**Hand-over after customer visit: remote-controlled demolition machine**

The customer rents machines to contractors who strip out buildings. They want a machine that drives to the spot and breaks concrete with a hydraulic breaker on an arm, while its operator stands clear of falling rubble and works by eye. Hirers lever with the tool, drive over debris and skip the greasing. We would build 100 a year.

- **Class:** 1.9 t without tool. With its breaker, no more than 2.4 t, for goods lifts and floors.
- **Access:** through a doorway 900 mm wide and 2,000 mm high. Parts may be unbolted for this with hand tools.
- **Reach:** breaker point at least 4.5 m from the centre of swing, in every direction, without tipping. Heaviest tool 230 kg.
- **Swing:** no end stop; a full turn in 12 s or less.
- **Travel:** at least 2.5 km/h on the level, and up 20° ramps.
- **Breaker:** the customer's standard unit of 200 kg and 410 J a blow. Its top flange is 352 × 372 mm, with eight M16 bolts at ±150 mm one way and at ±50 and ±168 mm the other. One person must be able to change tools, and the tool must not be able to drop while it is being locked on.
- **Supply:** 400 V three-phase from 63 A five-pole site sockets; 18.5 kW drive power. No exhaust, because most work is indoors.
- **Surroundings:** outdoors too: rain, concrete dust, falling rubble. Finished floors must not be marked.
- **Stopping:** a stop command, the button on the machine or a lost command link must halt all motion, even if the controller has failed.
- **Abuse:** the arm must survive its own full swing force with the point jammed.
- **Depot repair:** worn arm joints renewed without machining; hydraulic connections undone without lifting off the upper part of the machine.

---

## What the brief loads

With its breaker the machine weighs 2,155 kg, or 21.1 kN. The worst case for stability and lifting is the 230 kg tool at full reach over a side. Its centre lies about 0.7 m behind the point, and the arm itself weighs some 360 kg. The worst case for the steel is a jammed point while the operator swings, and a machine that stands mostly on one foot.

## Reaching 4.5 m from a 900 mm doorway

| Choice | Taken | Alternative at the brief's limits | Why it loses |
|---|---|---|---|
| Stance | Four folding outriggers, foot middles 723 mm from the centreline | Tracks alone, 900 mm over all | Tool 230 × 9.81 × (3.8 − 0.45) = 7.6 kN m and arm 5.8 kN m, against (2,400 − 590) × 9.81 × 0.45 = 8.0 kN m: it tips |
| Arm | Three parts: 980, 1,450 and 940 mm | Two parts of 1,345 mm | With the first part upright, its top joint stands 1,945 mm high on the tracks, just under the lintel; with the elbow up and at a given tool angle, each point can be reached in only one posture |
| Drive | One electric motor, one pump, oil to every axis | An electric drive on each joint | The breaker needs a pump anyway, and lifting at full reach takes 15 / 0.205 = 73 kN in one cylinder |

The tracks stand 1,080 mm wide for travel. Two 150 mm wings unbolt, eight M16 bolts a side, and leave 780 mm.

With the first two cylinders fully out, arm 1 stands at 30°. With arm 3 and the tool then laid level, the point reaches 425 + 849 + 1,421 + 940 + 1,385 = 5,020 mm.

## Oil and power

The 18.5 kW motor gives 121 N m at 1,460 rpm. A 45 cm³ pump delivers about 62 l/min. Movements get 18 MPa, but the swing only 14.6, and a torque limiter cuts the flow above about 16 MPa. The suction is flooded, as the 35 l tank stands above the pump.

Cylinder 1 (100 mm bore, 45 mm rod) runs from the turret to the tail of arm 2 and lifts by pulling. The others have 80 mm bores and push π/4 × 80² × 18 = 90 kN.

| Axis | Needs | Has |
|---|---|---|
| Each track, 20° ramp | (21.1 × sin 20° + 2.0 for rolling) kN × 0.122 m / 2 = 0.56 kN m | 0.9 kN m |
| Slew, ground 5° off level | 1.5 kN m | 2.4 kN m through 15:90 teeth |
| Arm 1, full reach | 15 kN m | 113 kN × 0.205 m = 23 kN m |
| Arm 2, full reach | 10 kN m | 90 kN × 0.188 m = 17 kN m |
| Arm 3 | 5 kN m | 90 kN × 0.13 m = 11.7 kN m at its shortest lever |
| Tool tilt | 230 × 9.81 × 0.69 = 1.6 kN m | about 5 kN m, estimated |
| Leg, half the machine on one foot | 10.6 kN × 0.558 m = 5.9 kN m | 90 kN × 0.082 m = 7.4 kN m, up to 63% of the weight; more has to be worked out with the longer legs |

The slew ring has 20 M12 bolts in each race. At about 17 kN m of overturning, the worst bolt, in the inner race, sees 4 × 17 / (20 × 0.505) = 6.7 kN.

## Joints that a depot can renew

The arm turns on 40 mm pins in pressed bronze bushes with dust seals. Cones on the pin ends spread slit sleeves inside the lugs, so a worn lug is tightened and not rebored. Cylinder 1 pushes 141 kN. On a 40 × 50 mm bush that would be 71 MPa, so it gets 60 mm pins in 80 mm bushes, at 29 MPa. Grease nipples are the flush kind, which rubble can't knock off.

The hitch's two shafts would wear bare holes, which a depot would have to rebore. So they lie in hardened steel bushes of 40 × 48 × 20 mm, pressed into the hitch's flanks. Link and tool lock together press a front one with at most about 37 + 33 = 70 kN. That is 88 MPa, too much for bronze. The 2 × 18 × 20 mm of steel left beside it carry 97 MPa, by estimate up to 290 MPa at the hole's edge, against 345 MPa yield at this thickness. At the main shaft 16 mm are left, for about 55 kN: 86 MPa.

The arm boxes have 10 mm flanks. Arm 1's front web is 15 mm and its back web 10 mm, because the box is open for hoses near its top and these webs carry the twist there.

## Hanging the tool before locking it

The adapter's hooks wrap the hitch's main shaft, so the tool hangs first. Two wedge blocks then draw its cradle up to the front shaft. A 30 mm cross pin with two detent pins keeps them on if a bolt works loose.

## Pieces and how they are made

At 100 a year, plate that is cut, folded and welded needs no large tooling.

| Pieces | Material | Process and what it asks |
|---|---|---|
| Frame, beams, legs, arms | S355 | Laser or plasma, bent, welded; pin seats bored after welding |
| Deck | S355, 25 mm | Ring groove milled in the loose plate; a 2 mm resin bed cast after welding restores a flat seat |
| Rockers, adapter hooks | 42CrMo4 | Plasma cut; bores and seats machined |
| Joint pins, hitch bushes | 42CrMo4 | Turned, induction hardened, ground |
| Cylinder barrels, rods | S355 | Barrels honed after their ports are welded on; rods chromed |
| Pistons, glands | Cast iron | Turned from bar |
| Counterweight | Cast iron | Sand cast over one core; a 100 mm S235 plate bolted inside adds mass |
| Hood halves, rear cap | ASA | Vacuum formed with draft, routed |
| Lamp pockets | PC | Injection moulded in an aluminium tool |
| Foot pads, flaps | Rubber | Die cut; pressed |
| Tank | S235 | Laser, bent, welded |

Bought: motor, pump, valves, slew ring and motor, rotary union, travel drives, rubber tracks, cooler, filter, switchgear, radio receiver, breaker.

## Hoses, cables and stopping

A rotary union with four passages and a slip ring feeds the valve for tracks and legs, so oil and control signals set the swing no end. Three hoses run up each side of the arm. They slide in two clamps and draw their slack from bows in the turret. Every cylinder port holds a hose-burst valve.

The stop button and the radio receiver's stop relays feed both channels of a safety relay. It cuts the motor contactor and the valve supply, so the spools spring to centre whatever the controller does.

## Assembly and service

1. Weld, bore and paint; press in the bushes.
2. Fit union and ring, lower the turret and bolt it from below.
3. Build the track units and slide them onto their stub axles.
4. Pin on the legs, then cylinder 1 and arm 1.
5. Fit tank, power unit, cabinet and counterweight.
6. Pin on the rest of the arm from the base outward, and hook on the breaker.
7. Lay hoses, fill, bleed, fit covers.

The lower valve hangs ports down over a cover in the floor. A second opening reaches the union's hoses.

## Check against the brief

| Target | Verdict |
|---|---|
| 1.9 t class, 2.4 t with breaker | Met as drawn: 1,930 and 2,155 kg. Longer legs, thicker frame ends and the mains slip ring have 1,950 − 1,930 = 20 kg before the class rounds to 2.0 t, so their weight must be checked |
| 900 mm doorway | Met: 793 mm over the hood's screw heads, wings off |
| 2,000 mm doorway | To be tested: about 1,570 mm with the arm folded tight |
| Reach 4.5 m | Met: 5.02 m |
| No tipping, 230 kg | Missed: nothing holds the arm in on the tracks alone, where the machine tips. Legs down, it comes to about 90% of the tipping moment at 4.5 m, with hardly any margin at 5.02 m. Longer legs must widen the stance, by how much has to be worked out with their cylinders; the control must hold the arm in until all four feet bear, for which sensors on legs and arm have to be chosen |
| Full turn in 12 s, no end stop | Turn met: 360 / 36 = 10 s; endless swing missed, as the supply cable plugs into the turret, and winds round the machine if it keeps turning one way. The inlet must move to the frame and feed the turret through a mains slip ring; where both fit among beams, tracks and union, and at what cost, is still to be worked out |
| 2.5 km/h | Met: 0.81 m/s, 2.9 km/h |
| 20° ramp | Drive torque met; stability to be tested |
| Breaker flange; tool hangs before locking | Met: a 362 × 382 mm plate takes the flange and its eight M16 bolts; the hooks open 23° downhill, so a hanging tool would have to climb off its shaft |
| One-person tool change | To be tested |
| Supply, 18.5 kW, no exhaust | Met: about 35 A |
| Unmarked floors | Missed: tracks and pads are black rubber, which can rub off, and must change to a non-marking compound |
| Rain, dust and rubble | Missed over the folded arm's hoses, where the roof is open: a slit rubber sheet must cover them; arm 1 folds down through it with its hoses close to the walls, so it must be tried whether the sheet gets caught. The rest is to be tested |
| Stop and lost link | Circuit provided; to be tested |
| Jammed point | To be tested: by estimate about 300 MPa in arm 1 at the slew drive's peak of 3.0 kN m, against 355 MPa yield. At 18 MPa the peak would be 3.7 kN m, and the stress 300 × 3.7 / 3.0 = 370 MPa, so the slew motor's relief valves are set to 18 × 3.0 / 3.7 = 14.6 MPa; the rated 2.4 kN m still exceeds the 1.5 needed |
| Levering with the tool | Not shown: arm, pins and hitch have to be worked out for full cylinder force at the point |
| Driving over debris | To be tested: 152 mm clear under the frame, but 87 mm under the travel motors |
| Skipped greasing | Open: idlers and rollers need none, but the bronze bushes of arm and legs do; they must get graphite plugs like the idlers', or prove themselves dry |
| Depot repair | Met: the bushes of arm and hitch are replaced without machining, and the lower hoses undone from below |

Weak spots:
- With most of the weight on one foot, the frame ends reach an estimated 340 MPa, close to yield. They must be made thicker; how much has to be worked out for the longer legs, welds included.
- Cylinder 1 passes the bulkhead, and arm 1's toe the front beam, by only about 7 mm; weld tolerances and flexing have to be summed against that.
- The operator can still drive the breaker into the undercarriage. The arm's sensors, once chosen, must stop it short.
- The breaker's hoses hang free and can snag. Arm 3 needs a guide for them, to be laid out over the full tilt.

Open points, not yet in the model that follows:
- Holding up release: stance and arm lock, frame ends, mains slip ring, breaker stop, hose guide.
- To follow before delivery: sheet over the hoses, non-marking rubber, bushes that bear skipped greasing.

design.py (build123d, millimetres) builds the pieces and their assembly, and ends with product, the parts list, where each made piece names the folder of its shop programs. Its other words: bodies: what moves as one, the first standing still; joins: how the copies of a body hold; joints: a tree, each at 0 in the pose drawn; stops: copies that meet at the end of a range; loops: pins that close a linkage; couples: gears, screws, belts and cables; followers: pushed along until they touch; cables: drawn only; order: each copy with the way it comes from, and how far; show: about six seconds of the product at work; yearly: how many are made in a year; spec: the ratings, loads, sizes and flows of such a product; drives: what moves each axis; tools: tool points with their payload. Part 1 of 6:

FILE: design.py
"""Electro-hydraulic remote demolition machine, 1.9 t, on its outriggers, with a breaker on a three-part arm.

x runs forward, y to the machine's left, z up; the origin lies on the floor under the slew axis.
Pieces of the arms, cylinders and legs lie in their link's frame: u along it, v up from it, w along its pins.
"""

import functools
import math
from collections import defaultdict, namedtuple
from contextlib import contextmanager

from build123d import *


# ---------------------------------------------------------------- axes
ARM1_PIVOT = (425, 665)
ARM1_LENGTH, ARM2_LENGTH, ARM3_LENGTH, HITCH_LENGTH = 980, 1450, 940, 212
ARM1_ANGLE, ARM2_ANGLE, ARM3_ANGLE, ROCKER_ANGLE, HITCH_ANGLE = 110, 30.5, -72, 27.5, -23  # above the horizontal
CYL1_FOOT = (95, 760)  # on the turret
ARM1_TOE = (-22, -127)  # foot of cylinder 2
ARM2_TAIL, ARM2_KNEE, ARM2_BELLY = (-79, 33), (352, -100), (648, -106)  # pins of cylinders 1, 2 and 3
ARM3_HEEL, ARM3_HORN, ARM3_ROCKER = (171, -179), (4, 172), (851, -13)  # pins of cylinders 3 and 4, and of the rockers
ROCKER_ROD, ROCKER_LINK = (216, 0), (267, -79)
LEG_PIVOT, LEG_CYL_FOOT, COVER_HINGE = (165, 342), (65, 487), (45, 608)  # out from the middle, above the floor
LEG_ANGLE, LEG_PIN = -35, (541, 154)

# ---------------------------------------------------------------- pins, bushes, bosses
PIN_D, PIN_PLAY, BUSH_D, BUSH_LENGTH, BUSH_PRESS, SEAL_WIDTH = 40, 0.06, 48, 50, 0.06, 4
HUB_D, BOSS_D, FORK_BOSS_D, WELD_GAP = 70, 60, 66, 0.3
LUG_IN, LUG_OUT, EYE_SIDE = 75, 90, 25.5  # half widths: inside and outside a fork, beside a cylinder's eye
WIDE_HUB, NARROW_HUB = 149, 131
LARGE_PIN_D, LARGE_BUSH_D, LARGE_BUSH_LENGTH, LARGE_BOSS_D, LARGE_RIM_D = 60, 68, 80, 76, 64  # cylinder 1 pulls 113 kN
LARGE_EYE_SIDE, BOSS_WEB, BOSS_WEB_T = LARGE_BUSH_LENGTH / 2 + 0.5, 62, 10  # a web of this length ties each pair of its bosses
CONE_LENGTH, CONE_DROP, JOURNAL_END = 12, 5, 15.3  # the cone loses so much diameter; the journal ends so far inside the sleeve's rim, outside the dust seals
SLEEVE_LENGTH, SLEEVE_RIM_D, SLEEVE_RIM, NUT_RIM, SLIT, PULLER_THREAD = 13, 56, 6, 16, (3, 10), (20, 30)
RIM_GAP = 0.5  # a sleeve's rim stands off its lug
PIN_THREAD, PIN_HEAD_D, PIN_HEAD_T, HEADED_THREAD = (16, 32), 50, 5, (12, 26)  # threads: size, depth

# ---------------------------------------------------------------- cylinders, insides
Tube = namedtuple("Tube", "bore outside thread cap piston")  # diameters, and the lengths of cap and piston; the gland screws into the barrel
Eye = namedtuple("Eye", "r base bore width nipple")  # the nipple lies so far round from the rod or cap, where a pull bends the ring least
SMALL, LARGE, ROD_D, ROD_THREAD, GLAND_PITCH = Tube(80, 90, 83, 14, 32), Tube(100, 110, 103, 20, 45), 45, 33, 1.5
EYE = {SMALL: Eye(34, 56, BUSH_D, BUSH_LENGTH, 135), LARGE: Eye(48, 50, LARGE_BUSH_D, LARGE_BUSH_LENGTH, -130)}
TUBE = {"1": LARGE, "2": SMALL, "3": SMALL, "4": SMALL, "leg": SMALL}  # cylinder 1 lifts the whole arm by pulling
CAP_RIM, GLAND_NOSE, GLAND_SCREW, GLAND_RIM = 4, 16, 22, 8  # the rest of the cap lies inside the barrel
PISTON_HEXAGON, PISTON_SEAL_IN, PISTON_LOCK, LOCK_DOG = (60, 10), 12, 5.5, (4, 3)  # flats and height; the seal from the rod's side; the set screw from the cap's side, and its point
ROD_SPIGOT, ROD_O_RING, ROD_GROOVE = (34, 7), (30, 2.5), (2, 3.15)  # diameter and length; bore and cord; place and width
GLAND_DEPTH, GLAND_RELIEF, ROD_RELIEF = GLAND_NOSE + GLAND_SCREW, 4, 5  # widths of the threads' reliefs; the rod's is round
GLAND_LENGTH = GLAND_DEPTH + GLAND_RIM
BARREL_START = {kind: EYE[tube].r + CAP_RIM for kind, tube in TUBE.items()}
BARREL_BEVEL, ROD_BEVEL = 4, 11  # the welds to cap and eye fill them
PORT_IN, PORT_HOLE, PRESSURE = 11, 8, 18  # the first port's hole lies so far from the cap's floor
CLOSED = {"1": 740, "2": 756, "3": 588, "4": 670, "leg": 444}  # between the eyes
STROKE = {"1": 430, "2": 550, "3": 415, "4": 360, "leg": 269}  # cylinders 1 and 2 together swing arm 1 from 30 to 140 degrees
PORT_CLOCKS = {"1": (315, 35), "2": (50, 130), "3": (150, 45), "4": (302, 238), "leg": (270, 270)}  # from the left toward +v

# ---------------------------------------------------------------- undercarriage
FRAME_X, FRAME_HALF_LENGTH, FRAME_HALF_WIDTH, FRAME_BOTTOM, FRAME_TOP, FRAME_T, FRAME_SIDE_T = 18, 350, 155, 270, 501, 10, 15
FRAME_END_T, VALVE_WAY_R = 20, 20  # the beams pull on the ends, and on the corners of the floor's opening
SEAT_T, SEAT_RECESS, SEAT_RIM, SEAT_RIB_X = 20, 2, 8, 77  # the slew ring lies in a recess of the frame, and in one of the deck
RING_Z, RING_HEIGHT, RING_D, RING_RACE_D, RING_PLAY = FRAME_TOP + SEAT_T - SEAT_RECESS, 56, 616, 544, 0.1
RING_BOLTS, RING_INNER_CIRCLE, RING_OUTER_CIRCLE, RING_LIFT, SOCKET_WAY = 20, 505, 590, 14, 30  # the outer race stands so far above the inner; its bolts go in from below
GEAR_MODULE, RING_TEETH, PINION_TEETH, GEAR_SHIFT, BACKLASH = 5, 90, 15, 0.3, 0.4
PINION_Y = GEAR_MODULE * (RING_TEETH - PINION_TEETH) / 2
PINION_Z, PINION_WIDTH, PINION_BORE, PINION_KEY = RING_Z + 8, 42, 32, 10
KEYWAY_TOP = PINION_BORE / 2 + 3.3
MOUNT_X, MOUNT_HALF, MOUNT_T, MOUNT_BOTTOM = 930, 64, 12, 292
BEAM_LENGTH = MOUNT_X - MOUNT_HALF - FRAME_HALF_LENGTH
BEAM_TOP, BEAM_RIDGE, BEAM_BOTTOM, BEAM_T = (78, 500), (108, 400), (72, 280), 6
BEAM_AXIS, BEAM_WAY, HATCH_Z, HATCH_D, MOUNT_TOP = 400, 50, 430, 200, COVER_HINGE[1]
TRACK_Y, TRACK_Z, TRACK_WIDTH, TRACK_PITCH, TRACK_LINKS, SPROCKET_TEETH = 425, 262, 230, 48, 59, 16
TRACK_INNER, TRACK_CARCASS, TRACK_OUTER = 114, 134, 152  # radii round the wheels
WHEEL_X = (TRACK_LINKS - SPROCKET_TEETH) * TRACK_PITCH / 4
ROLLER_XS, ROLLER_R = (-252, 7, 266), 52
ROLLER_Z = TRACK_Z - TRACK_INNER + ROLLER_R
TRACK_FRAME_HALF, TRACK_FRAME_T, TRACK_FRAME_TOP, TRACK_FRAME_REAR = 85, 8, 358, -355
TRACK_FRAME_IN = TRACK_FRAME_HALF - TRACK_FRAME_T
STUB_XS, STUB_Z, STUB_D, STUB_ROOT_D, STUB_PLAY, STUB_PLATE_T, STUB_BOLT = (-196, 135), 318, 50, 60, 0.6, 15, (42, 27)
WIDENER, WING_TUBE = 150, (28, 5)  # without the wings, on M16x30 bolts, the tracks are 780 wide; the tubes' diameter and wall
WING_REAR, WING_FRONT, WING_TOP, WING_OUT, WING_T = -260, 215, 430, FRAME_HALF_WIDTH + WIDENER, 6
DRIVE_BOLT_CIRCLE, SPROCKET_BOLT_CIRCLE, DRIVE_SPIGOT, DRIVE_HUB_D, SPROCKET_T = 160, 168, 130, 140, 20
DRIVE_PLATE_T, DRIVE_PILOT, DRIVE_RIB_T, DRIVE_RIB_ZS = 20, DRIVE_SPIGOT + 0.4, 10, (227, 323)
YOKE_BACK, YOKE_HALF, YOKE_T, YOKE_PLAY, TENSIONER_BACK = 365, 54, 50, 1, 180
IDLER_HALF, GREASE_VALVE, GREASE_WAY = BUSH_LENGTH / 2 + SEAL_WIDTH, (sum(STUB_XS) / 2, STUB_Z), 52
UNION_BOLT_CIRCLE, LOWER_VALVE_AT, LOWER_FEET, CARRIER_T = 80, (180, 50), ((50, 75), (50, -75), (-155, -75)), 15
VALVE_WAY, HAND_WAY, BELLY_T, BELLY_LAP = (86, -126, 312, 126), (-235, -120, -95, 120), 4, 30  # openings in the floor

# ---------------------------------------------------------------- legs
LEG_RIDGE, LEG_HEEL, LEG_TIP, LEG_HALF, LEG_TAPER, LEG_T, GABLE = 234, 285, 650, 80, 0.045, 5, 28
LEG_BOSS_IN, LEG_BOSS_OUT, LEG_EYE_BOSS_OUT, LEG_TOE = 66, 84, 60, 784
FOOT_FLAT, FOOT_HALF, FOOT_T, PAD_T, FOOT_RISE, FOOT_WING, FOOT_BEND = (668, 778), 70, 6, 12, 42, 62, 18
COVER_RIDGE, COVER_START, COVER_END, COVER_HALF, COVER_T, COVER_SWING = 20, 45, 565, 83, 4, 105
FLAP_T, FLAP_HALF, FLAP_END, FLAP_SCREW, FLAP_TOP_SCREW = 5, 74, 150, (68, 38), 28

# ---------------------------------------------------------------- upper body
DECK_T, DECK_RECESS, DECK_HALF, SILL_T, SILL_TOP, SLOT_HALF = 25, 3, 382, 4, 617, 114
DECK_Z, RING_LAND, WRENCH_HOLE = RING_Z + RING_HEIGHT - DECK_RECESS, 50, (25, 126)  # the hole lies over the inner race's screws: diameter, angle
DECK_TOP, BED_T = DECK_Z + DECK_T, 2  # the bed of resin between deck and outer race
BED_D = RING_D + 2 * BED_T
HOOD_OUT, HOOD_IN, HOOD_WALL, HOOD_ROUND, HOOD_DRAFT = DECK_HALF + SILL_T, 200, 4, 32, 3
CROWN, CROWN_R, HOOD_BOTTOM = (-60, 635), 617, SILL_TOP + 2  # centre and radius of the hood's front
BAND, BAND_RISE, BAND_SLOPE, BAND_R = (889, 965), 4, 12, 553
HOOD_EDGE = [(-452, HOOD_BOTTOM), (-492, 799), (-514, 973), (-500, 1098), (-489, 1100, 8), (-489, 1260)]
HAND_HOLE, PANEL_WINDOW = (-380, 848, -293, 905), (-465, 1030, -215, 1185)
HOOD_SCREWS, NOSE_SCREW_Y, NOSE_SCREW_ANGLE = ((-418, 1021), (-436, 919)), 298, 25.5
LAMP_WINDOW, LAMP_BACK, LAMP_CENTRE = (236, 926, 344, 1062), 322, (290, 1003)
POCKET_MOUTH, POCKET_T, POCKET_FLANGE = 500, 3, 12
COLLAR_RIM, COLLAR_SHANK, COVER_HOLE = (24, 2), (12, 4), 16  # a screw clamps its collar, and the cover can grow in its hole
CORNER_FOOT, CORNER_LEAN, CORNER_HEIGHT, CORNER_CENTRE, CORNER_R, CORNER_T = (525, 579), 5, 296, (672, 478), 433, 6
WEIGHT_REAR, WEIGHT_CORNER, WEIGHT_ROOM, WEIGHT_TOP, WEIGHT_FLOOR, WEIGHT_SIDE = -664, -640, -606, 1100, 42, 26
WEIGHT_FRONT, WEIGHT_DRAFT = HOOD_EDGE[0][0] - 3, 1.1
WEIGHT_BOLTS = [(-540, y) for y in (-230, -110, 110, 230)]
LOUVRE_ZS, LOUVRE_HEIGHT, LOUVRE_TIP = (705, 795, 885), 44, 325
BALLAST_T, BALLAST_LEG, BALLAST_BOLTS, BALLAST_THREAD = 100, (-44, 32), ((-10, 850), (-10, 1040), (150, 1040)), (16, 35)
CAP_REAR, CAP_FRONT, CAP_TOP, CAP_ROUND, CAP_SCREWS = -612, -492, 1245, 55, ((-120, 1165), (120, 1165))
MOTOR_AXIS, BULKHEAD_X, BULKHEAD_T, BELL_LENGTH = (-195, 786), -82, 12, 160  # all under the hood
MOTOR_BOLT_CIRCLE, MOTOR_SPIGOT, PUMP_PILOT, PUMP_BOLT_PITCH = 300, 250, 101.6, 146  # IEC 160 B5, SAE B
CENTRING_D, CENTRING_BORE, SPIGOT_LENGTH = 260, 236, 5
SHELF_Z, SHELF_T, SHELF_SLOT, POST_T = 965, 6, 78, 6
SHELF_TOP = SHELF_Z + SHELF_T
BAY_HALF, BAY_END = 125, -300  # tank, cabinet and roof leave this room for the folded arm's hoses
TANK_X, TANK_Y, TANK_TOP, TANK_T, FILLER = (-584, 92), (-350, -88), 1216, 3, (-200, -163)  # 35 l
TANK_STEP, BAFFLE_X, MANHOLE, MANHOLE_D = ((BAY_END, -BAY_HALF), (BAY_END - 35, TANK_Y[1])), -355, (-270, 1105), 130
TANK_BOLTS = [(-545, -315), (-545, -120), (-10, -315), (-10, -228)]
CABINET_X, CABINET_Y, CABINET_Z, CABINET_T = (-490, -120), (90, 348), (SHELF_TOP + 20, 1205), 2
CABINET_STEP, CABINET_REAR_T, CABINET_FEET = BAY_END - 26, 4, [(-450, 130), (-450, 300), (-160, 165), (-160, 300)]
DOOR_SCREWS = [(x, z) for x in (-470, -305, -140) for z in (CABINET_Z[0] + 16, CABINET_Z[1] - 16)]
GEAR_XS, GEAR_ZS = (-436, -360, -288), (1065, 1125)  # screws of soft starter, contactor and power supply
BOARD_AT, BOARD_SIZE, BOARD_T, BOARD_HOLE_IN, STANDOFF = (-190, 1098), (100, 150), 1.6, 5, 10
DOOR_GAP, DOOR_STANDOFF, GASKET_T, FUSE_AT = 4, 7.1, 6, (305, 1046)
EARTH_STUDS = {"cabinet": (310, 1050), "door": (-200, 1060), "shelf": (-98, 335)}
ISOLATOR_AT, STOP_AT, RELAY_AT = (-395, 1110), (-285, 1110), (322, 1130)
INLET_AT, INLET_FLANGE, INLET_PITCH, INLET_BORE = (256, 1165), 106, (85, 77), 58  # IEC 60309, 63 A; it faces aft, and stands clear of the covers
INLET_FACE, INLET_PLATE_T, INLET_TUBE, INLET_WAY = CAP_REAR + 3, 6, (70, 3), INLET_FLANGE + 6
CABINET_GLANDS, RADIO_AT = ((190, 1045), (245, 1045)), (260, 1130)
ROOF_Z, ROOF_T, ROOF_SLOT = 1228, 4, 78
PILLARS, ROOF_BOSS = ((-475, -50), (-475, 50), (-98, 152)), (-320, -160)
PILLAR_D, PILLAR_THREAD, ROOF_BOSS_D = 20, (8, 16), 25
COOLER_X = WEIGHT_ROOM + 8  # its back
COOLER_BOLTS, FILTER_BOLTS = ((COOLER_X + 45, 90), (COOLER_X + 45, 215)), ((-290, 220), (-230, 220))
MAIN_VALVE_AT, MAIN_SECTION, LOWER_SECTION, VALVE_BOLTS = (390, 245), 38, 32, [(x, y) for x in (-55, 55) for y in (-70, 70)]
SLEW_MOTOR_CIRCLE, SLEW_MOTOR_SPIGOT, TORQUE_ARM, UNION_HEAD, UNION_TOP = 140, 100, 125, 45, 645
CHEEK_WAY, CHEEK_TIE, CHEEK_TIE_T, FOOT_WEB_ANGLE = (96, 615, 326, 668), (335, 625), 12, 256

# ---------------------------------------------------------------- arms
ARM1_HALF, ARM2_HALF, ARM3_HALF, SIDE_T, WEB_T = 72, 85, 64, 10, 6
ARM1_FRONT, ARM1_BACK, ARM2_TOP, ARM2_BOTTOM = -70, 46, 56, -50
ARM1_FRONT_T, ARM1_BACK_T, ARM2_BOTTOM_T = 15, 10, 10  # these webs take the twist of slewing where the boxes are open for the hoses
ARM1_FRONT_CLOCK, ARM1_BACK_CLOCK = 220, 185  # the webs meet arm 1's top hub so far round
PRONG_BEND, NOSE_BEND = 25, 35  # of arm 1's front web and arm 2's bottom web
ARM1_CLAMP, ARM2_CLAMP, CLAMP_HOSES, CLAMP_T = (515, -8), (315, 6), (42, -42, 0), 36  # the hoses lie side by side on the flank
MAIN_HOSE, WORK_HOSE, LEG_HOSE, SIGNAL_HOSE = 24, 17, 14, 10  # outside; their bores are 16, 10, 8 and 5
FERRULE = 38
ARM_HOSES, HOSE_SLOTS = (MAIN_HOSE, WORK_HOSE, WORK_HOSE), ((415, -112, 595, -78), (805, 7, 900, 35))  # in arm 2, for cylinders 3 and 4
FITTING_U, FITTING_VS, FITTING_OUT, FITTING_SCREWS = 1045, (48, 2, -44), 120, ((985, 25), (985, -25), (1105, 25))
SHIELD_US, SHIELD_V, POST_D = (295, 375), 104, 39
GUARD_T, GUARD_IN, GUARD_OUT, GUARD_STEP = 4, 90, 95, 6
GUARD_BACK = {"2": 64, "3": 78, "4": 78}  # of the outer guards, from the cylinder's axis
STUD_U, STUD_D, STUD_THREAD = 62, 20, (8, 14)  # ties a guard to its cylinder
ROCKER_T, HITCH_IN, HITCH_T, HOOK_IN, HOOK_T = LUG_OUT - LUG_IN, 66, 20, 130, 20
LOCK_SCREW, LOCK_SLOT, LOCK_PIN, LOCK_PIN_D, LOCK_T, LOCK_TRAVEL = (60, 26), 14, (92, 6), 30, 60, (3, 7)  # a lock block can go so far back, and so far in
WEB, LEDGE, LOCK_LEG, DRAW_V, DRAW_THREAD = (72, -52, 152, -22), -24, (38, 58), -40, (12, 36)  # the hitch's web, the height of its ledges, and the screws that draw the blocks
SPRING_PIN, COLLAR_PIN, LINCH_PIN = 10, 114, 6  # the collars' pins lie so far from the middle
ADAPTER_DROP, ADAPTER_T, TOOL_X, FLANGE_T = 190, 15, 80, 34  # from the hitch's main shaft
TOOL_BOLTS = [(x, y) for x in (-150, 150) for y in (-168, -50, 50, 168)]
TOOL_NOSE, TOOL_TIP, TOOL_D = -770, -1180, 65  # below the breaker's top face

PITCH = {3: 0.5, 4: 0.7, 5: 0.8, 6: 1, 8: 1.25, 10: 1.5, 12: 1.75, 16: 2, 20: 2.5, 24: 1.5}  # coarse, but for the M24 of hose fittings
CLEAR = {3: 3.4, 4: 4.5, 5: 5.5, 6: 6.6, 8: 9, 10: 11, 12: 13.5, 16: 17.5, 20: 22}
FLATS = {3: 5.5, 5: 8, 6: 10, 8: 13, 10: 16, 12: 18, 16: 24, 20: 30}

# ================================================================ sketches and frames
Round = namedtuple("Round", "x y r")  # an outline runs round this circle; r < 0 where it is hollow


def turn(point, degrees):
    c, s = math.cos(math.radians(degrees)), math.sin(math.radians(degrees))
    return (point[0] * c - point[1] * s, point[0] * s + point[1] * c)


def reach(origin, point, degrees=0):
    """Where a point of a link lies, if the link stands at origin and is turned by degrees."""
    return tuple(a + b for a, b in zip(origin, turn(point, degrees)))


def seen_from(origin, point, degrees=0):
    return turn((point[0] - origin[0], point[1] - origin[1]), -degrees)


def heading(a, b):
    return math.degrees(math.atan2(b[1] - a[1], b[0] - a[0]))


def circle_of(count, d, start=0, centre=(0, 0)):
    return [reach(centre, (d / 2, 0), start + 360 * k / count) for k in range(count)]


def holes(points, d):
    return [disc(d, p) for p in points]


def disc(d, at=(0, 0)):
    return Face(Wire.make_circle(d / 2, Plane((*at, 0))))


def outline(corners, inside=()):
    """A face through corners, anticlockwise: (x, y), (x, y, fillet) or Round(x, y, r); inside: its openings."""
    radii = [c.r if isinstance(c, Round) else 0 for c in corners]
    ways = [
        heading(a, b) - math.degrees(math.asin((rb - ra) / math.dist(a[:2], b[:2])))
        for a, b, ra, rb in zip(corners, corners[1:] + corners[:1], radii, radii[1:] + radii[:1])
    ]
    bends = []
    for corner, r, before, after in zip(corners, radii, ways[-1:] + ways, ways):
        centre, sweep = corner[:2], (after - before + 180) % 360 - 180
        if r:
            sweep = (after - before) % 360 - (360 if r < 0 else 0)
        elif len(corner) > 2:
            r = math.copysign(corner[2], sweep)
            centre = reach(centre, (-r * math.tan(math.radians(sweep / 2)), r), before)
        bends.append([reach(centre, (0, -r), before + sweep * k / 2) for k in range(3)])
    edges = []
    for bend, following in zip(bends, bends[1:] + bends[:1]):
        if math.dist(bend[0], bend[2]) > 1e-6:
            edges.append(Edge.make_three_point_arc(*bend))
        if math.dist(bend[2], following[0]) > 1e-6:
            edges.append(Edge.make_line(bend[2], following[0]))
    face = Face(Wire(edges), [f.outer_wire() for f in inside])
    return face if face.normal_at().Z > 0 else -face


def rect(x0, y0, x1, y1, r=0, inside=()):
    return outline([(x0, y0, r), (x1, y0, r), (x1, y1, r), (x0, y1, r)], inside)


def ring(d, inside, at=(0, 0)):
    return Face(disc(d, at).outer_wire(), [f.outer_wire() for f in inside])


def both_ways(half):
    """The corners of an outline that is symmetric about x = 0, from those of its right half."""
    return half + [type(c)(-c.x, c.y, c.r) if isinstance(c, Round) else (-c[0], *c[1:]) for c in half[::-1] if c[0]]


def hexagon(flats):
    return outline(circle_of(6, flats / math.cos(math.pi / 6)))


def strip(points, t, r):
    """Section of bent sheet: points along one face, the metal to their left, r the inside radius of each bend."""
    ways = [heading(a, b) for a, b in zip(points, points[1:])]
    near, far = [], []
    for point, before, after in zip(points, ways[:1] + ways, ways + ways[-1:]):
        sweep = (after - before + 180) % 360 - 180
        outer, inner = (r + t, r) if sweep > 0 else (r, r + t) if sweep < 0 else (0, 0)
        near.append((*point, outer))
        far.append((*reach(point, (0, t / math.cos(math.radians(sweep / 2))), before + sweep / 2), inner))
    return outline(near + far[::-1])


def profile(corners):
    """Half section of a round piece, as (radius, z) corners."""
    return Plane.XZ * outline(corners)


def tube_profile(d, bore, z0, z1, edge=0.5):
    r, b = d / 2, bore / 2
    return profile([(b + edge, z0), (r - edge, z0), (r, z0 + edge), (r, z1 - edge), (r - edge, z1), (b + edge, z1), (b, z1 - edge), (b, z0 + edge)])


def rod(start, end, d):
    way = Vector(end) - Vector(start)
    return Solid.make_cylinder(d / 2, way.length, Plane(start, z_dir=way))


def block(x0, y0, z0, x1, y1, z1, r=0):
    return Solid.extrude(Pos(0, 0, z0) * rect(x0, y0, x1, y1, r), (0, 0, z1 - z0))


def drilled(start, way, d, depth):
    """A blind hole with the drill's point."""
    cone = profile([(0, 0), (d / 2, 0), (d / 2, depth), (0, depth + 0.3 * d)])
    return Plane(start, z_dir=way) * Solid.revolve(cone, 360, Axis.Z)


def tapped(start, way, d, depth):
    """A blind thread, with the core hole that runs on under it."""
    return [rod(start, Vector(start) + Vector(way) * depth, d), drilled(start, way, d - PITCH[d], depth + 3 * PITCH[d])]


def thread(d, start, end, male=False, pitch=None):
    return {"male": male, "d": d, "pitch": pitch or PITCH[d], "from": list(start), "to": list(end)}


def thread_holes(threads):
    return [rod(t["from"], t["to"], t["d"]) for t in threads if not t["male"]]


def gear_outline(teeth, low, high, thinner):
    """Involute teeth at 20 degrees between the radii low and high; one tooth lies on +x."""
    pitch, angle = GEAR_MODULE * teeth / 2, math.radians(20)
    base = pitch * math.cos(angle)
    involute = lambda r: math.tan(a := math.acos(min(base / r, 1))) - a
    width = GEAR_MODULE * (math.pi / 2 + 2 * GEAR_SHIFT * math.tan(angle)) - thinner
    half = lambda r: math.degrees(width / (2 * pitch) + involute(pitch) - involute(r))
    start = max(low, base)
    radii = [start + (high - start) * (k / 4) ** 1.5 for k in range(5)]
    edges = []
    for k in range(teeth):
        at = lambda r, hand, n=k: turn((r, 0), 360 * n / teeth + hand * half(r))
        for hand in (-1, 1):
            edges += [Edge.make_three_point_arc(*(at(r, hand) for r in radii[i : i + 3])) for i in (0, 2)]
            edges += [Edge.make_line(at(low, hand), at(start, hand))] if low < start else []
        edges.append(Edge.make_three_point_arc(at(high, -1), turn((high, 0), 360 * k / teeth), at(high, 1)))
        edges.append(Edge.make_three_point_arc(at(low, 1), turn((low, 0), 360 * (k + 0.5) / teeth), at(low, -1, k + 1)))
    return Face(Wire(edges))


def side(at=(0, 0), degrees=0):
    """The frame of a link in the machine's middle plane; w points to the right."""
    return Pos(at[0], 0, at[1]) * Rot(90, 0, 0) * Rot(0, 0, degrees)


def point(frame, *at):
    return (frame * Pos(*at)).position


def way_of(frame, *v):
    return (point(frame, *v) - frame.position).normalized()


def across(x):
    """A plane across the machine; its own x and y are the machine's y and z."""
    return Plane.YZ.offset(x)


ALONG_U, FLIP = Rot(0, 90, 0), Rot(180, 0, 0)
ARM2_PIVOT = reach(ARM1_PIVOT, (ARM1_LENGTH, 0), ARM1_ANGLE)
ARM3_PIVOT = reach(ARM2_PIVOT, (ARM2_LENGTH, 0), ARM2_ANGLE)
HITCH_PIVOT = reach(ARM3_PIVOT, (ARM3_LENGTH, 0), ARM3_ANGLE)
ROCKER_PIVOT = reach(ARM3_PIVOT, ARM3_ROCKER, ARM3_ANGLE)
LINK_TOP, LINK_END = reach(ROCKER_PIVOT, ROCKER_LINK, ROCKER_ANGLE), reach(HITCH_PIVOT, (HITCH_LENGTH, 0), HITCH_ANGLE)
LINK_LENGTH = math.dist(LINK_TOP, LINK_END)
CYLINDER_PINS = {
    "1": (CYL1_FOOT, reach(ARM2_PIVOT, ARM2_TAIL, ARM2_ANGLE)),
    "2": (reach(ARM1_PIVOT, ARM1_TOE, ARM1_ANGLE), reach(ARM2_PIVOT, ARM2_KNEE, ARM2_ANGLE)),
    "3": (reach(ARM2_PIVOT, ARM2_BELLY, ARM2_ANGLE), reach(ARM3_PIVOT, ARM3_HEEL, ARM3_ANGLE)),
    "4": (reach(ARM3_PIVOT, ARM3_HORN, ARM3_ANGLE), reach(ROCKER_PIVOT, ROCKER_ROD, ROCKER_ANGLE)),
    "leg": (LEG_CYL_FOOT, reach(LEG_PIVOT, LEG_PIN, LEG_ANGLE)),
}


def corner_angle(a, b, opposite):
    return math.degrees(math.acos((a * a + b * b - opposite * opposite) / (2 * a * b)))


def swing(pivot, kind):
    """How far a cylinder turns its link about pivot, at the two ends of its stroke."""
    foot, eye = CYLINDER_PINS[kind]
    drawn = (heading(pivot, eye) - heading(pivot, foot) + 180) % 360 - 180
    at = lambda length: math.copysign(corner_angle(math.dist(pivot, foot), math.dist(pivot, eye), length), drawn) - drawn
    return sorted(round(at(CLOSED[kind] + out), 2) for out in (0, STROKE[kind]))


def arm1_turn(end):
    """How far arm 1 has turned when cylinders 1 and 2 are both closed (0) or both out (1)."""
    tail = reach(ARM2_PIVOT, ARM2_TAIL, ARM2_ANGLE + swing(ARM2_PIVOT, "2")[end])
    opening = corner_angle(math.dist(ARM1_PIVOT, CYL1_FOOT), math.dist(ARM1_PIVOT, tail), CLOSED["1"] + end * STROKE["1"])
    return round(heading(ARM1_PIVOT, CYL1_FOOT) - opening - heading(ARM1_PIVOT, tail), 2)


def tilt(rocker_turn):
    """How far the hitch turns with the rockers."""
    top = reach(ROCKER_PIVOT, ROCKER_LINK, ROCKER_ANGLE + rocker_turn)
    return round(heading(HITCH_PIVOT, top) - corner_angle(math.dist(HITCH_PIVOT, top), HITCH_LENGTH, LINK_LENGTH) - HITCH_ANGLE, 2)


# The cover lies on the heel of the leg's back.
COVER_SEAT = reach(LEG_PIVOT, (LEG_HEEL, LEG_RIDGE), LEG_ANGLE)
COVER_UNDER = COVER_RIDGE - COVER_T / math.cos(math.radians(GABLE)) - 0.3
COVER_ANGLE = heading(COVER_HINGE, COVER_SEAT) - math.degrees(math.asin(COVER_UNDER / math.dist(COVER_HINGE, COVER_SEAT)))


# ================================================================ standard parts
WELD_NUT, NIPPLE_THREAD, DOG_SCREW = 6.5, 5.5, 16


def make_bolt(d, length):
    """ISO 4017."""
    height, r = {6: 4, 8: 5.3, 10: 6.4, 12: 7.5, 16: 10, 20: 12.5}[d], FLATS[d] / 2
    with BuildPart() as p:
        extrude(hexagon(FLATS[d]), height)
        revolve(profile([(0, 0), (1.2 * r, 0), (1.2 * r, height - 0.15 * r), (0.95 * r, height), (0, height)]), mode=Mode.INTERSECT)
        extrude(disc(d), -length)
    return p.part


def make_cap_screw(d, length):
    """ISO 4762."""
    head, key = {3: (5.5, 2.5), 4: (7, 3), 5: (8.5, 4), 6: (10, 5), 8: (13, 6), 10: (16, 8), 12: (18, 10)}[d]
    with BuildPart() as p:
        revolve(profile([(0, -length), (d / 2, -length), (d / 2, 0), (head / 2, 0), (head / 2, d), (0, d)]))
        extrude(Pos(0, 0, d) * hexagon(key), -0.55 * d, mode=Mode.SUBTRACT)
    return p.part


def make_button_screw(d, length):
    """ISO 7380."""
    r, height, key = 0.875 * d, 0.55 * d, {5: 3, 6: 4, 8: 5, 10: 6}[d]
    with BuildPart() as p:
        revolve(profile([(0, -length), (d / 2, -length), (d / 2, 0), (r, 0), (r, 0.2 * height), (0.6 * r, height, 0.5 * d), (0, height)]))
        extrude(Pos(0, 0, height) * hexagon(key), -0.6 * height, mode=Mode.SUBTRACT)
    return p.part


def make_set_screw(d, length):
    """ISO 4026."""
    with BuildPart() as p:
        revolve(profile([(0, -length), (0.35 * d, -length), (d / 2, 0.15 * d - length), (d / 2, 0), (0, 0)]))
        extrude(hexagon(d / 2), -0.4 * d, mode=Mode.SUBTRACT)
    return p.part


def make_lock_nut(d):
    """ISO 7040."""
    height, top = {6: (5.2, 7), 10: (8.4, 11.4), 16: (14.8, 19.6)}[d]
    with BuildPart() as p:
        extrude(hexagon(FLATS[d]), height)
        revolve(profile([(0, height), (0.47 * FLATS[d], height), (0.4 * FLATS[d], top), (0, top)]))
        extrude(disc(d), top, mode=Mode.SUBTRACT)
    return p.part


def make_dog_screw():
    """ISO 4028, M6x16."""
    with BuildPart() as p:
        extrude(disc(6), LOCK_DOG[1] - DOG_SCREW)
        extrude(disc(LOCK_DOG[0]), -DOG_SCREW)
        extrude(hexagon(3), -3.5, mode=Mode.SUBTRACT)
    return p.part


def make_weld_nut():
    """DIN 929, M8."""
    with BuildPart() as p:
        extrude(Face(hexagon(14).outer_wire(), [disc(8).outer_wire()]), WELD_NUT)
    return p.part


def make_grease_nipple():
    """DIN 3405, M6: the flush kind, which rubble can't knock off."""
    with BuildPart() as p:
        extrude(hexagon(7), 3)
        extrude(disc(6), -NIPPLE_THREAD)
        revolve(profile([(0, 1), (2.5, 3), (0, 3)]), mode=Mode.SUBTRACT)
    return p.part


def make_ring(d, bore, length):
    with BuildPart() as p:
        extrude(ring(d, [disc(bore)]), length)
    return p.part


def make_o_ring(bore, cord):
    with BuildPart() as p:
        revolve(profile([reach(((bore + cord) / 2, 0), (cord / 2, 0), 30 * k) for k in range(12)]))
    return p.part


# ================================================================ pins, bushes and bosses
def bush(bore, d, length):
    """Bronze. The grease goes round in the outer groove, and through the hole to the inner one. The bore is left wide by what the press takes from it."""
    middle = Pos(0, 0, length / 2)
    with BuildPart() as p:
        revolve(tube_profile(d + BUSH_PRESS, bore + BUSH_PRESS, 0, length, 0.8))
        extrude([middle * disc(bore + 2), middle * ring(d + 2, [disc(d - 1.5)])], 2, both=True, mode=Mode.SUBTRACT)
        add(middle * rod((0, 0, 0), (d, 0, 0), 3), mode=Mode.SUBTRACT)
    return p.part


def make_bush():
    return bush(PIN_D, BUSH_D, BUSH_LENGTH)


def make_large_bush():
    return bush(LARGE_PIN_D, LARGE_BUSH_D, LARGE_BUSH_LENGTH)


def hub(length):
    """A tube with a seat for a bush and a dust seal in each end, and a thread for the grease nipple between them."""
    with BuildPart() as p:
        revolve(tube_profile(HUB_D, BUSH_D, -length / 2, length / 2))
        extrude(ring(BUSH_D + 2, [disc(PIN_D + 4)]), length / 2 - BUSH_LENGTH - SEAL_WIDTH, both=True)
        add(rod((0, 0, 0), (HUB_D, 0, 0), 6), mode=Mode.SUBTRACT)
    return p.part


def make_wide_hub():
    return hub(WIDE_HUB)


def make_narrow_hub():
    return hub(NARROW_HUB)


def boss(length, d=BOSS_D, bore=PIN_D):
    """A welded-in seat for a pin, bored in line after welding."""
    with BuildPart() as p:
        revolve(tube_profile(d, bore, 0, length, 0.8))
    return p.part


def make_long_boss():
    return boss(LUG_OUT - EYE_SIDE)


def make_guard_boss():
    return boss(GUARD_IN - GUARD_T - 1 - EYE_SIDE)


def make_spacer_boss():
    return boss(LUG_IN - EYE_SIDE)


def make_tail_boss():
    return boss(LUG_OUT - LARGE_EYE_SIDE, LARGE_BOSS_D, LARGE_PIN_D)


def make_cheek_boss():
    return boss(LUG_IN - LARGE_EYE_SIDE, LARGE_BOSS_D, LARGE_PIN_D)


def make_boss_web():
    """Props a pair of cylinder 1's bosses along their length, and is forked round the eye between them and its nipple; x runs away from them."""
    fork = LARGE_EYE_SIDE + 2.5
    with BuildPart() as p:
        extrude(Rot(0, 0, -90) * outline(both_ways([(fork, 20, 10), (fork, 0), (LUG_IN, 0), (LUG_IN, BOSS_WEB)])), BOSS_WEB_T / 2, both=True)
    return p.part


def make_fork_boss():
    return boss(LUG_OUT - LUG_IN, FORK_BOSS_D)


def make_mount_boss():
    return boss(MOUNT_HALF - MOUNT_T - EYE_SIDE)


def make_leg_boss():
    return boss(LEG_BOSS_OUT - LEG_BOSS_IN, FORK_BOSS_D)


def make_leg_eye_boss():
    return boss(LEG_EYE_BOSS_OUT - EYE_SIDE)


def cone_r(depth, d):
    """Radius of an expanding pin's cone, this far inside its sleeve's rim."""
    return (d - 8 + CONE_DROP * (depth - 2) / CONE_LENGTH) / 2


def coned_pin(half, d):
    """Both ends are cones, on which the end bolts draw the sleeves."""
    ends = [((d - PIN_PLAY) / 2, half - JOURNAL_END), *((cone_r(depth, d), half - depth) for depth in (2 + CONE_LENGTH, 2))]
    with BuildPart() as p:
        revolve(profile([(0, 2 - half), *[(r, -z) for r, z in ends[::-1]], *ends, (0, half - 2)]))
    return p.part


def expanding_pin(half):
    with BuildPart() as p:
        add(coned_pin(half, PIN_D))
        for way in (1, -1):
            add(tapped((0, 0, way * (half - 2)), (0, 0, -way), *PIN_THREAD), mode=Mode.SUBTRACT)
    return p.part


def make_large_pin():
    """One bolt runs through it, so that it is tightened, and pulled by its thread, from one side."""
    half = GUARD_IN + RIM_GAP
    with BuildPart() as p:
        add(coned_pin(half, LARGE_PIN_D))
        extrude(disc(CLEAR[16]), half, both=True, mode=Mode.SUBTRACT)
        extrude(Pos(0, 0, half - 2) * disc(PULLER_THREAD[0]), -PULLER_THREAD[1], mode=Mode.SUBTRACT)
    return p.part


def make_arm_pin():
    return expanding_pin(GUARD_IN + RIM_GAP)


def make_long_arm_pin():
    return expanding_pin(GUARD_OUT + RIM_GAP)


def cone_sleeve(d, rim_d, rim_t, bore):
    r, rim, hole = (d - PIN_PLAY) / 2, rim_d / 2, bore / 2
    with BuildPart() as p:
        outside = [(r, -SLEEVE_LENGTH), (r, 0), (rim, 0), (rim, rim_t - 2), (rim - 2, rim_t)]
        revolve(profile([*outside, (hole, rim_t), (hole, 0), (cone_r(0, d), 0), (cone_r(SLEEVE_LENGTH, d), -SLEEVE_LENGTH)]))
        add(block(-rim, -SLIT[0] / 2, -SLEEVE_LENGTH, rim, SLIT[0] / 2, SLIT[1] - SLEEVE_LENGTH), mode=Mode.SUBTRACT)
    return p.part


def make_cone_sleeve():
    return cone_sleeve(PIN_D, SLEEVE_RIM_D, SLEEVE_RIM, CLEAR[16])


def make_large_cone_sleeve():
    return cone_sleeve(LARGE_PIN_D, LARGE_RIM_D, SLEEVE_RIM, CLEAR[16])


def make_cone_nut():
    """The sleeve at the far end of a large pin, tapped for its bolt."""
    return cone_sleeve(LARGE_PIN_D, LARGE_RIM_D, NUT_RIM, 16)


def headed_pin(half):
    r, head, top = (PIN_D - PIN_PLAY) / 2, PIN_HEAD_D / 2, -half - PIN_HEAD_T
    with BuildPart() as p:
        revolve(profile([(0, top), (head - 1, top), (head, top + 1), (head, -half), (r, -half), (r, half - 2), (r - 1, half), (0, half)]))
        add(tapped((0, 0, half), (0, 0, -1), *HEADED_THREAD), mode=Mode.SUBTRACT)
    return p.part


def make_leg_pivot_pin():
    return headed_pin(LEG_BOSS_OUT)


def make_leg_eye_pin():
    return headed_pin(LEG_EYE_BOSS_OUT)


def make_pin_washer():
    with BuildPart() as p:
        extrude(ring(PIN_HEAD_D, [disc(CLEAR[12])]), PIN_HEAD_T)
    return p.part


def plain_pin(half, ends=()):
    r = (PIN_D - PIN_PLAY) / 2
    with BuildPart() as p:
        revolve(profile([(0, -half), (r - 1, -half), (r, 1 - half), (r, half - 1), (r - 1, half), (0, half)]))
        for way in ends:
            add(tapped((0, 0, way * half), (0, 0, -way), *PIN_THREAD), mode=Mode.SUBTRACT)
    return p.part


def make_mount_pin():
    """With a thread for the puller."""
    return plain_pin(MOUNT_HALF - MOUNT_T / 2 - 0.2, (1,))


def make_roller_axle():
    return plain_pin(TRACK_FRAME_IN, (1, -1))


def make_hitch_shaft():
    """Pinned to both its collars."""
    with BuildPart() as p:
        add(plain_pin(HOOK_IN + HOOK_T - 1))
        add([rod((-PIN_D, 0, w), (PIN_D, 0, w), SPRING_PIN) for w in (COLLAR_PIN, -COLLAR_PIN)], mode=Mode.SUBTRACT)
    return p.part


# ================================================================ cylinders
def barrel_length(kind):
    return TUBE[kind].cap - CAP_RIM + TUBE[kind].piston + STROKE[kind] + GLAND_DEPTH


def port_places(kind):
    """Frames on the barrel's axis, whose x points to a port; z = 0 at its closed end."""
    zs = TUBE[kind].cap - CAP_RIM + PORT_IN, barrel_length(kind) - GLAND_DEPTH - PORT_HOLE / 2
    return [Pos(0, 0, z) * Rot(0, 0, clock) for z, clock in zip(zs, PORT_CLOCKS[kind])]


def barrel_tube(kind):
    """Honed tube: a bevel for the cap's weld, a lead-in for the seals, and the gland's thread with its relief behind it."""
    inner, outer, screw, end = TUBE[kind].bore / 2, TUBE[kind].outside / 2, TUBE[kind].thread / 2, barrel_length(kind)
    seat = end - GLAND_SCREW
    with BuildPart() as p:
        mouth = [(screw, end), (screw, seat + GLAND_RELIEF), (screw + 0.2, seat + GLAND_RELIEF), (screw + 0.2, seat), (screw - GLAND_PITCH / 2, seat), (inner, seat - 3)]
        revolve(profile([(inner, 0), (outer - BARREL_BEVEL, 0), (outer, BARREL_BEVEL), (outer, end), *mouth]))
    return p.part


def barrel(kind):
    with BuildPart() as p:
        add(barrel_tube(kind))
        add([at * rod((0, 0, 0), (TUBE[kind].outside, 0, 0), PORT_HOLE) for at in port_places(kind)], mode=Mode.SUBTRACT)
    return p.part


def rod_length(kind):
    tube = TUBE[kind]
    return CLOSED[kind] - 2 * EYE[tube].r - tube.cap - tube.piston


def rod_stud(kind):
    return TUBE[kind].piston - 0.5


def rod_spot(kind):
    """Where the piston's set screw meets the rod."""
    return 0, ROD_THREAD / 2, PISTON_LOCK - TUBE[kind].piston

def rod_blank(kind):
    """The piston screws against the shoulder at z = 0, over a spigot with an O-ring; the other end is bevelled for its weld to the eye."""
    r, stud, end, tip = (ROD_D - PIN_PLAY) / 2, ROD_THREAD / 2, -rod_stud(kind), rod_length(kind)
    spigot, floor, (near, width) = (ROD_SPIGOT[0] - PIN_PLAY) / 2, ROD_O_RING[0] / 2, ROD_GROOVE
    with BuildPart() as p:
        screw = [(0, end), (stud - 1, end), (stud, end + 1), (stud, -ROD_SPIGOT[1] - 0.5), (spigot, -ROD_SPIGOT[1])]
        groove = [(spigot, -near - width), (floor, -near - width), (floor, -near), (spigot, -near), (spigot, 0)]
        revolve(profile([*screw, *groove, (r - 1, 0), (r, 4), (r, tip - ROD_BEVEL), (r - ROD_BEVEL, tip), (0, tip)]))
    return p.part


def piston_rod(kind):
    """Hard chromed bar, with a round relief behind its thread. The hole for the set screw is drilled through the tightened piston."""
    with BuildPart() as p:
        add(rod_blank(kind))
        revolve(Plane.XZ * disc(ROD_RELIEF, (ROD_THREAD / 2 + 1, -ROD_SPIGOT[1] - ROD_RELIEF / 2)), mode=Mode.SUBTRACT)
        add(drilled(rod_spot(kind), (0, -1, 0), LOCK_DOG[0] + 0.2, LOCK_DOG[1] + 0.5), mode=Mode.SUBTRACT)
    return p.part


def make_barrel_1():
    return barrel("1")


def make_barrel_2():
    return barrel("2")


def make_barrel_3():
    return barrel("3")


def make_barrel_4():
    return barrel("4")


def make_leg_barrel():
    return barrel("leg")


def make_rod_1():
    return piston_rod("1")


def make_rod_2():
    return piston_rod("2")


def make_rod_3():
    return piston_rod("3")


def make_rod_4():
    return piston_rod("4")


def make_leg_rod():
    return piston_rod("leg")


def make_cylinder_eye(tube):
    r, base, bore, width, nipple = EYE[tube]
    with BuildPart() as p:
        extrude(outline([(r, -base / 2), (r, base / 2), Round(0, 0, r)], [disc(bore)]), width / 2, both=True)
        add(rod((0, 0, 0), (*turn((2 * r, 0), nipple), 0), 6), mode=Mode.SUBTRACT)
    return p.part


def make_cylinder_cap(tube):
    """Its long spigot keeps the seam away from the port."""
    r, spigot = tube.outside / 2, tube.bore / 2 - 0.15
    with BuildPart() as p:
        revolve(profile([(0, 0), (r - 1, 0), (r, 1), (r, CAP_RIM), (spigot, CAP_RIM), (spigot, tube.cap - 1), (spigot - 1, tube.cap), (0, tube.cap)]))
    return p.part


ROD_SEAL, WIPER = (55, 8, 9), (53, 6)  # seal seats: diameter, (place,) width
O_RING_SEAT, PISTON_SEAT, O_RING_CORD, O_RING_Z, PISTON_SEAL_WIDTH = 5, 11, 3, 7, 6  # the seats are so much smaller than the bore
SEAL_LIP = 1.6  # what a seal's lip gives, on the diameter
SPANNER_HOLES, SPANNER_HOLE = circle_of(2, 70), (6, 6)


def make_gland(tube):
    r, nose, screw, rim = ROD_D / 2, (tube.bore - PIN_PLAY) / 2, tube.thread / 2, tube.outside / 2 - 1
    with BuildPart() as p:
        outside = [(nose - 1, 0), (nose, 2), (nose, GLAND_NOSE + 3), (screw, GLAND_NOSE + 4.5), (screw, GLAND_DEPTH), (rim, GLAND_DEPTH)]
        revolve(profile([*outside, (rim, GLAND_LENGTH - 1), (rim - 1, GLAND_LENGTH), (r, GLAND_LENGTH), (r, 1), (r + 1, 0)]))
        extrude(Pos(0, 0, O_RING_Z) * ring(tube.outside, [disc(tube.bore - O_RING_SEAT)]), 2, both=True, mode=Mode.SUBTRACT)
        extrude(Pos(0, 0, GLAND_DEPTH) * ring(tube.outside, [disc(tube.thread - 2.5)]), -GLAND_RELIEF, mode=Mode.SUBTRACT)
        extrude(Pos(0, 0, ROD_SEAL[1]) * disc(ROD_SEAL[0]), ROD_SEAL[2], mode=Mode.SUBTRACT)
        extrude(Pos(0, 0, GLAND_LENGTH) * disc(WIPER[0]), -WIPER[1], mode=Mode.SUBTRACT)
        add([drilled((*at, GLAND_LENGTH), (0, 0, -1), *SPANNER_HOLE) for at in SPANNER_HOLES], mode=Mode.SUBTRACT)
    return p.part


def piston_blank(tube):
    """Grey iron, which guides itself; the oil comes in from the ports round its hexagon and its relieved end."""
    r, hole, seat, end = (tube.bore - 0.2) / 2, ROD_THREAD / 2, ROD_SPIGOT[0] / 2, tube.piston
    nut, high = PISTON_HEXAGON[0] / 2 + 4, PISTON_HEXAGON[1]
    with BuildPart() as p:
        outside = [(nut - 1, 0), (nut, 1), (nut, high), (r - 1, high), (r, high + 1), (r, end - 4), (r - 3, end - 2.5), (r - 3, end)]
        revolve(profile([(hole, 0), *outside, (seat + 0.5, end), (seat, end - 1.5), (seat, end - ROD_SPIGOT[1] - 1), (hole, end - ROD_SPIGOT[1] - 1.5)]))
        extrude(Pos(0, 0, end - PISTON_SEAL_IN) * ring(tube.bore, [disc(tube.bore - PISTON_SEAT)]), PISTON_SEAL_WIDTH / 2, both=True, mode=Mode.SUBTRACT)
    return p.part


def make_piston(tube):
    """A socket tightens it, and a set screw in one flat locks it."""
    with BuildPart() as p:
        add(piston_blank(tube))
        extrude(ring(tube.bore, [hexagon(PISTON_HEXAGON[0])]), PISTON_HEXAGON[1], mode=Mode.SUBTRACT)
        add(rod((0, 0, PISTON_LOCK), (0, tube.bore, PISTON_LOCK), 6), mode=Mode.SUBTRACT)
    return p.part


def make_piston_seal(tube):
    return make_ring(tube.bore + SEAL_LIP, tube.bore - PISTON_SEAT, PISTON_SEAL_WIDTH)


PORT_RISE, PORT_TAIL, PORT_SEAT, PORT_MOUTH = 13, 9, 6, 32  # the hose's axis above the barrel; the block's closed end, and the two ends of its thread
FOOT_PORT_RISE, FOOT_PORT_BAR, CHANNEL = 17, (32, 25), (10, 5)  # the channel's width and depth
CHANNEL_RUN, FOOT_PORT_AXIS = PORT_MOUTH - PORT_TAIL, SMALL.outside / 2 + FOOT_PORT_RISE
G38, G38_PITCH, BURST_LENGTH = 16.66, 1.337, 12  # ISO 228 G3/8


def port_threads(tube):
    hose = tube.outside / 2 + PORT_RISE
    return [thread(G38, (hose, 0, PORT_SEAT), (hose, 0, PORT_MOUTH), pitch=G38_PITCH)]


def make_port(tube):
    """Weld-on elbow, G3/8, deep enough for a burst valve under the hose's fitting; the barrel's axis is z."""
    hose = tube.outside / 2 + PORT_RISE
    with BuildPart() as p:
        add(block(tube.outside / 2 - 3, -12, -PORT_TAIL, hose + 12, 12, PORT_MOUTH, 5))
        add([rod((0, 0, -10), (0, 0, PORT_MOUTH), tube.outside), rod((0, 0, 0), (hose + 2, 0, 0), PORT_HOLE)], mode=Mode.SUBTRACT)
        add([rod((hose, 0, -4), (hose, 0, PORT_SEAT), 12), *thread_holes(port_threads(tube))], mode=Mode.SUBTRACT)
    return p.part


FOOT_PORT_THREAD = thread(G38, (FOOT_PORT_AXIS, 0, PORT_MOUTH), (FOOT_PORT_AXIS, 0, PORT_SEAT), pitch=G38_PITCH)


def make_foot_port():
    """Opens toward the cylinder's foot, yet lies wholly on the barrel, clear of the cap's seam: a channel in its saddle leads the oil back to the barrel's hole."""
    saddle, (high, wide) = SMALL.outside / 2, FOOT_PORT_BAR
    with BuildPart() as p:
        add(block(saddle - 3, -wide / 2, -PORT_TAIL, saddle - 3 + high, wide / 2, PORT_MOUTH))
        extrude(disc(SMALL.outside), PORT_MOUTH, both=True, mode=Mode.SUBTRACT)
        extrude(across(0) * outline([Round(0, 0, CHANNEL[0] / 2), Round(0, CHANNEL_RUN, CHANNEL[0] / 2)]), saddle + CHANNEL[1], mode=Mode.SUBTRACT)
        add([drilled((0, 0, 0), (1, 0, 0), PORT_HOLE, FOOT_PORT_AXIS), drilled(FOOT_PORT_THREAD["from"], (0, 0, -1), 15, PORT_MOUTH), *thread_holes([FOOT_PORT_THREAD])], mode=Mode.SUBTRACT)
    return p.part


# ================================================================ centre frame
FRAME_REAR, FRAME_FRONT = FRAME_X - FRAME_HALF_LENGTH, FRAME_X + FRAME_HALF_LENGTH
FRAME_IN = FRAME_HALF_WIDTH - FRAME_SIDE_T
RING_INNER_BOLTS, RING_OUTER_BOLTS = circle_of(RING_BOLTS, RING_INNER_CIRCLE, 180 / RING_BOLTS), circle_of(RING_BOLTS, RING_OUTER_CIRCLE)
CARRIER_Z, LOWER_VALVE_BOLTS = FRAME_TOP - CARRIER_T, [(LOWER_VALVE_AT[0] + y, LOWER_VALVE_AT[1] + x) for x, y in LOWER_FEET]
UNION_BOLTS = circle_of(4, UNION_BOLT_CIRCLE, 45)
DRIVE_HOSE_HOLE = 112, 305
SIDE_SCREW = (180, 460)  # blanks a tapped hole in each side of the frame
STUB_BOLTS = [(x + a * STUB_BOLT[0], STUB_Z + b * STUB_BOLT[1]) for x in STUB_XS for a in (1, -1) for b in (1, -1)]


def belly_screws(x0, y0, x1, y1):
    return [(x, y) for x in (x0 - BELLY_LAP / 2, x1 + BELLY_LAP / 2) for y in (y0 + 25, y1 - 25)]


def belly_plate(way):
    """Closes an opening in the floor from below; with a drain hole."""
    with BuildPart() as p:
        bores = [disc(10, ((way[0] + way[2]) / 2, 0)), *holes(belly_screws(*way), CLEAR[8])]
        extrude(rect(way[0] - BELLY_LAP, way[1] - 10, way[2] + BELLY_LAP, way[3] + 10, 12, bores), -BELLY_T)
    return p.part


def socket_ways(before):
    """Let a socket up to the outer race's bolts that lie over the frame, as far as x = before; the rearmost is a notch."""
    return holes([(x, y) for x, y in RING_OUTER_BOLTS if abs(y) < FRAME_IN and x < before], SOCKET_WAY) + [rect(FRAME_REAR, -SOCKET_WAY / 2, -RING_OUTER_CIRCLE / 2, SOCKET_WAY / 2)]


def make_frame_floor():
    """One opening lies under the lower valve and all its ports, the other lets a hand in to the union's hoses."""
    with BuildPart() as p:
        taps = holes(belly_screws(*VALVE_WAY) + belly_screws(*HAND_WAY), 8)
        openings = [rect(*VALVE_WAY, VALVE_WAY_R), rect(*HAND_WAY, 50), *holes(UNION_BOLTS, CLEAR[12]), *taps]
        extrude(rect(FRAME_REAR + FRAME_END_T, -FRAME_IN, FRAME_FRONT - FRAME_END_T, FRAME_IN, 0, openings), FRAME_T)
        extrude(socket_ways(0), FRAME_T, mode=Mode.SUBTRACT)
    return p.part


def make_valve_carrier():
    """The lower valve hangs under it."""
    with BuildPart() as p:
        extrude(rect(LOWER_VALVE_AT[0] - 87, -FRAME_IN, LOWER_VALVE_AT[0] + 87, FRAME_IN, 0, holes(LOWER_VALVE_BOLTS, 12)), CARRIER_T)
    return p.part


def make_valve_cover():
    return belly_plate(VALVE_WAY)


def make_belly_cover():
    return belly_plate(HAND_WAY)


def make_frame_side():
    with BuildPart() as p:
        extrude(rect(FRAME_REAR + FRAME_END_T, FRAME_BOTTOM - 8, FRAME_FRONT - FRAME_END_T, FRAME_TOP, 0, [*holes(STUB_BOLTS, 16), disc(12, SIDE_SCREW)]), FRAME_SIDE_T / 2, both=True)
    return p.part


def make_frame_end():
    """Narrow below, where the tracks pass at their narrow setting."""
    low, high = FRAME_HALF_WIDTH + 1, FRAME_HALF_WIDTH + 43
    with BuildPart() as p:
        ways = [disc(120, (0, BEAM_AXIS)), *holes([(s * DRIVE_HOSE_HOLE[0], DRIVE_HOSE_HOLE[1]) for s in (1, -1)], 44)]
        corners = both_ways([(low, FRAME_BOTTOM - 8, 12), (low, WING_TOP - 8, 12), (high, WING_TOP + 15, 12), (high, RING_Z + 8, 12)])
        extrude(outline(corners, ways), FRAME_END_T / 2, both=True)
    return p.part


def ring_seat_blank():
    with BuildPart() as p:
        extrude(disc(RING_RACE_D + 2 * SEAT_RIM), SEAT_T)
        extrude(rect(FRAME_REAR + FRAME_END_T, -FRAME_HALF_WIDTH, FRAME_FRONT - FRAME_END_T, FRAME_HALF_WIDTH), SEAT_T)
        extrude([disc(420), *holes(RING_INNER_BOLTS, 12), *socket_ways(FRAME_FRONT)], SEAT_T, mode=Mode.SUBTRACT)
    return p.part


def make_ring_seat():
    """Its recess is milled after welding: a flat seat and a pilot for the inner race."""
    with BuildPart() as p:
        add(ring_seat_blank())
        extrude(Pos(0, 0, SEAT_T) * disc(RING_RACE_D), -SEAT_RECESS, mode=Mode.SUBTRACT)
    return p.part


def make_seat_rib():
    """Props the ring's seat where it overhangs the frame."""
    with BuildPart() as p:
        low, tip = WING_TOP + 8, RING_RACE_D / 2 - 10
        extrude(outline([(FRAME_HALF_WIDTH, low), (FRAME_HALF_WIDTH + 15, low), (tip, FRAME_TOP - 12), (tip, FRAME_TOP), (FRAME_HALF_WIDTH, FRAME_TOP)]), FRAME_T / 2, both=True)
    return p.part


def make_wing():
    """The track widener, bolted between frame and stub plate; symmetric about x = 0."""
    half, middle = (WING_FRONT - WING_REAR) / 2, sum(STUB_XS) / 2
    with BuildPart() as p:
        extrude(across(0) * strip([(WING_OUT, FRAME_BOTTOM - 8), (WING_OUT, WING_TOP), (FRAME_HALF_WIDTH, WING_TOP)], WING_T, 14), half, both=True)
        add([rod((x - middle, WING_OUT - WING_T, z), (x - middle, WING_OUT, z), CLEAR[16]) for x, z in STUB_BOLTS], mode=Mode.SUBTRACT)
    return p.part


def make_wing_tube():
    """Takes a bolt's squeeze."""
    with BuildPart() as p:
        extrude(ring(WING_TUBE[0], [disc(WING_TUBE[0] - 2 * WING_TUBE[1])]), WIDENER - WING_T)
    return p.part
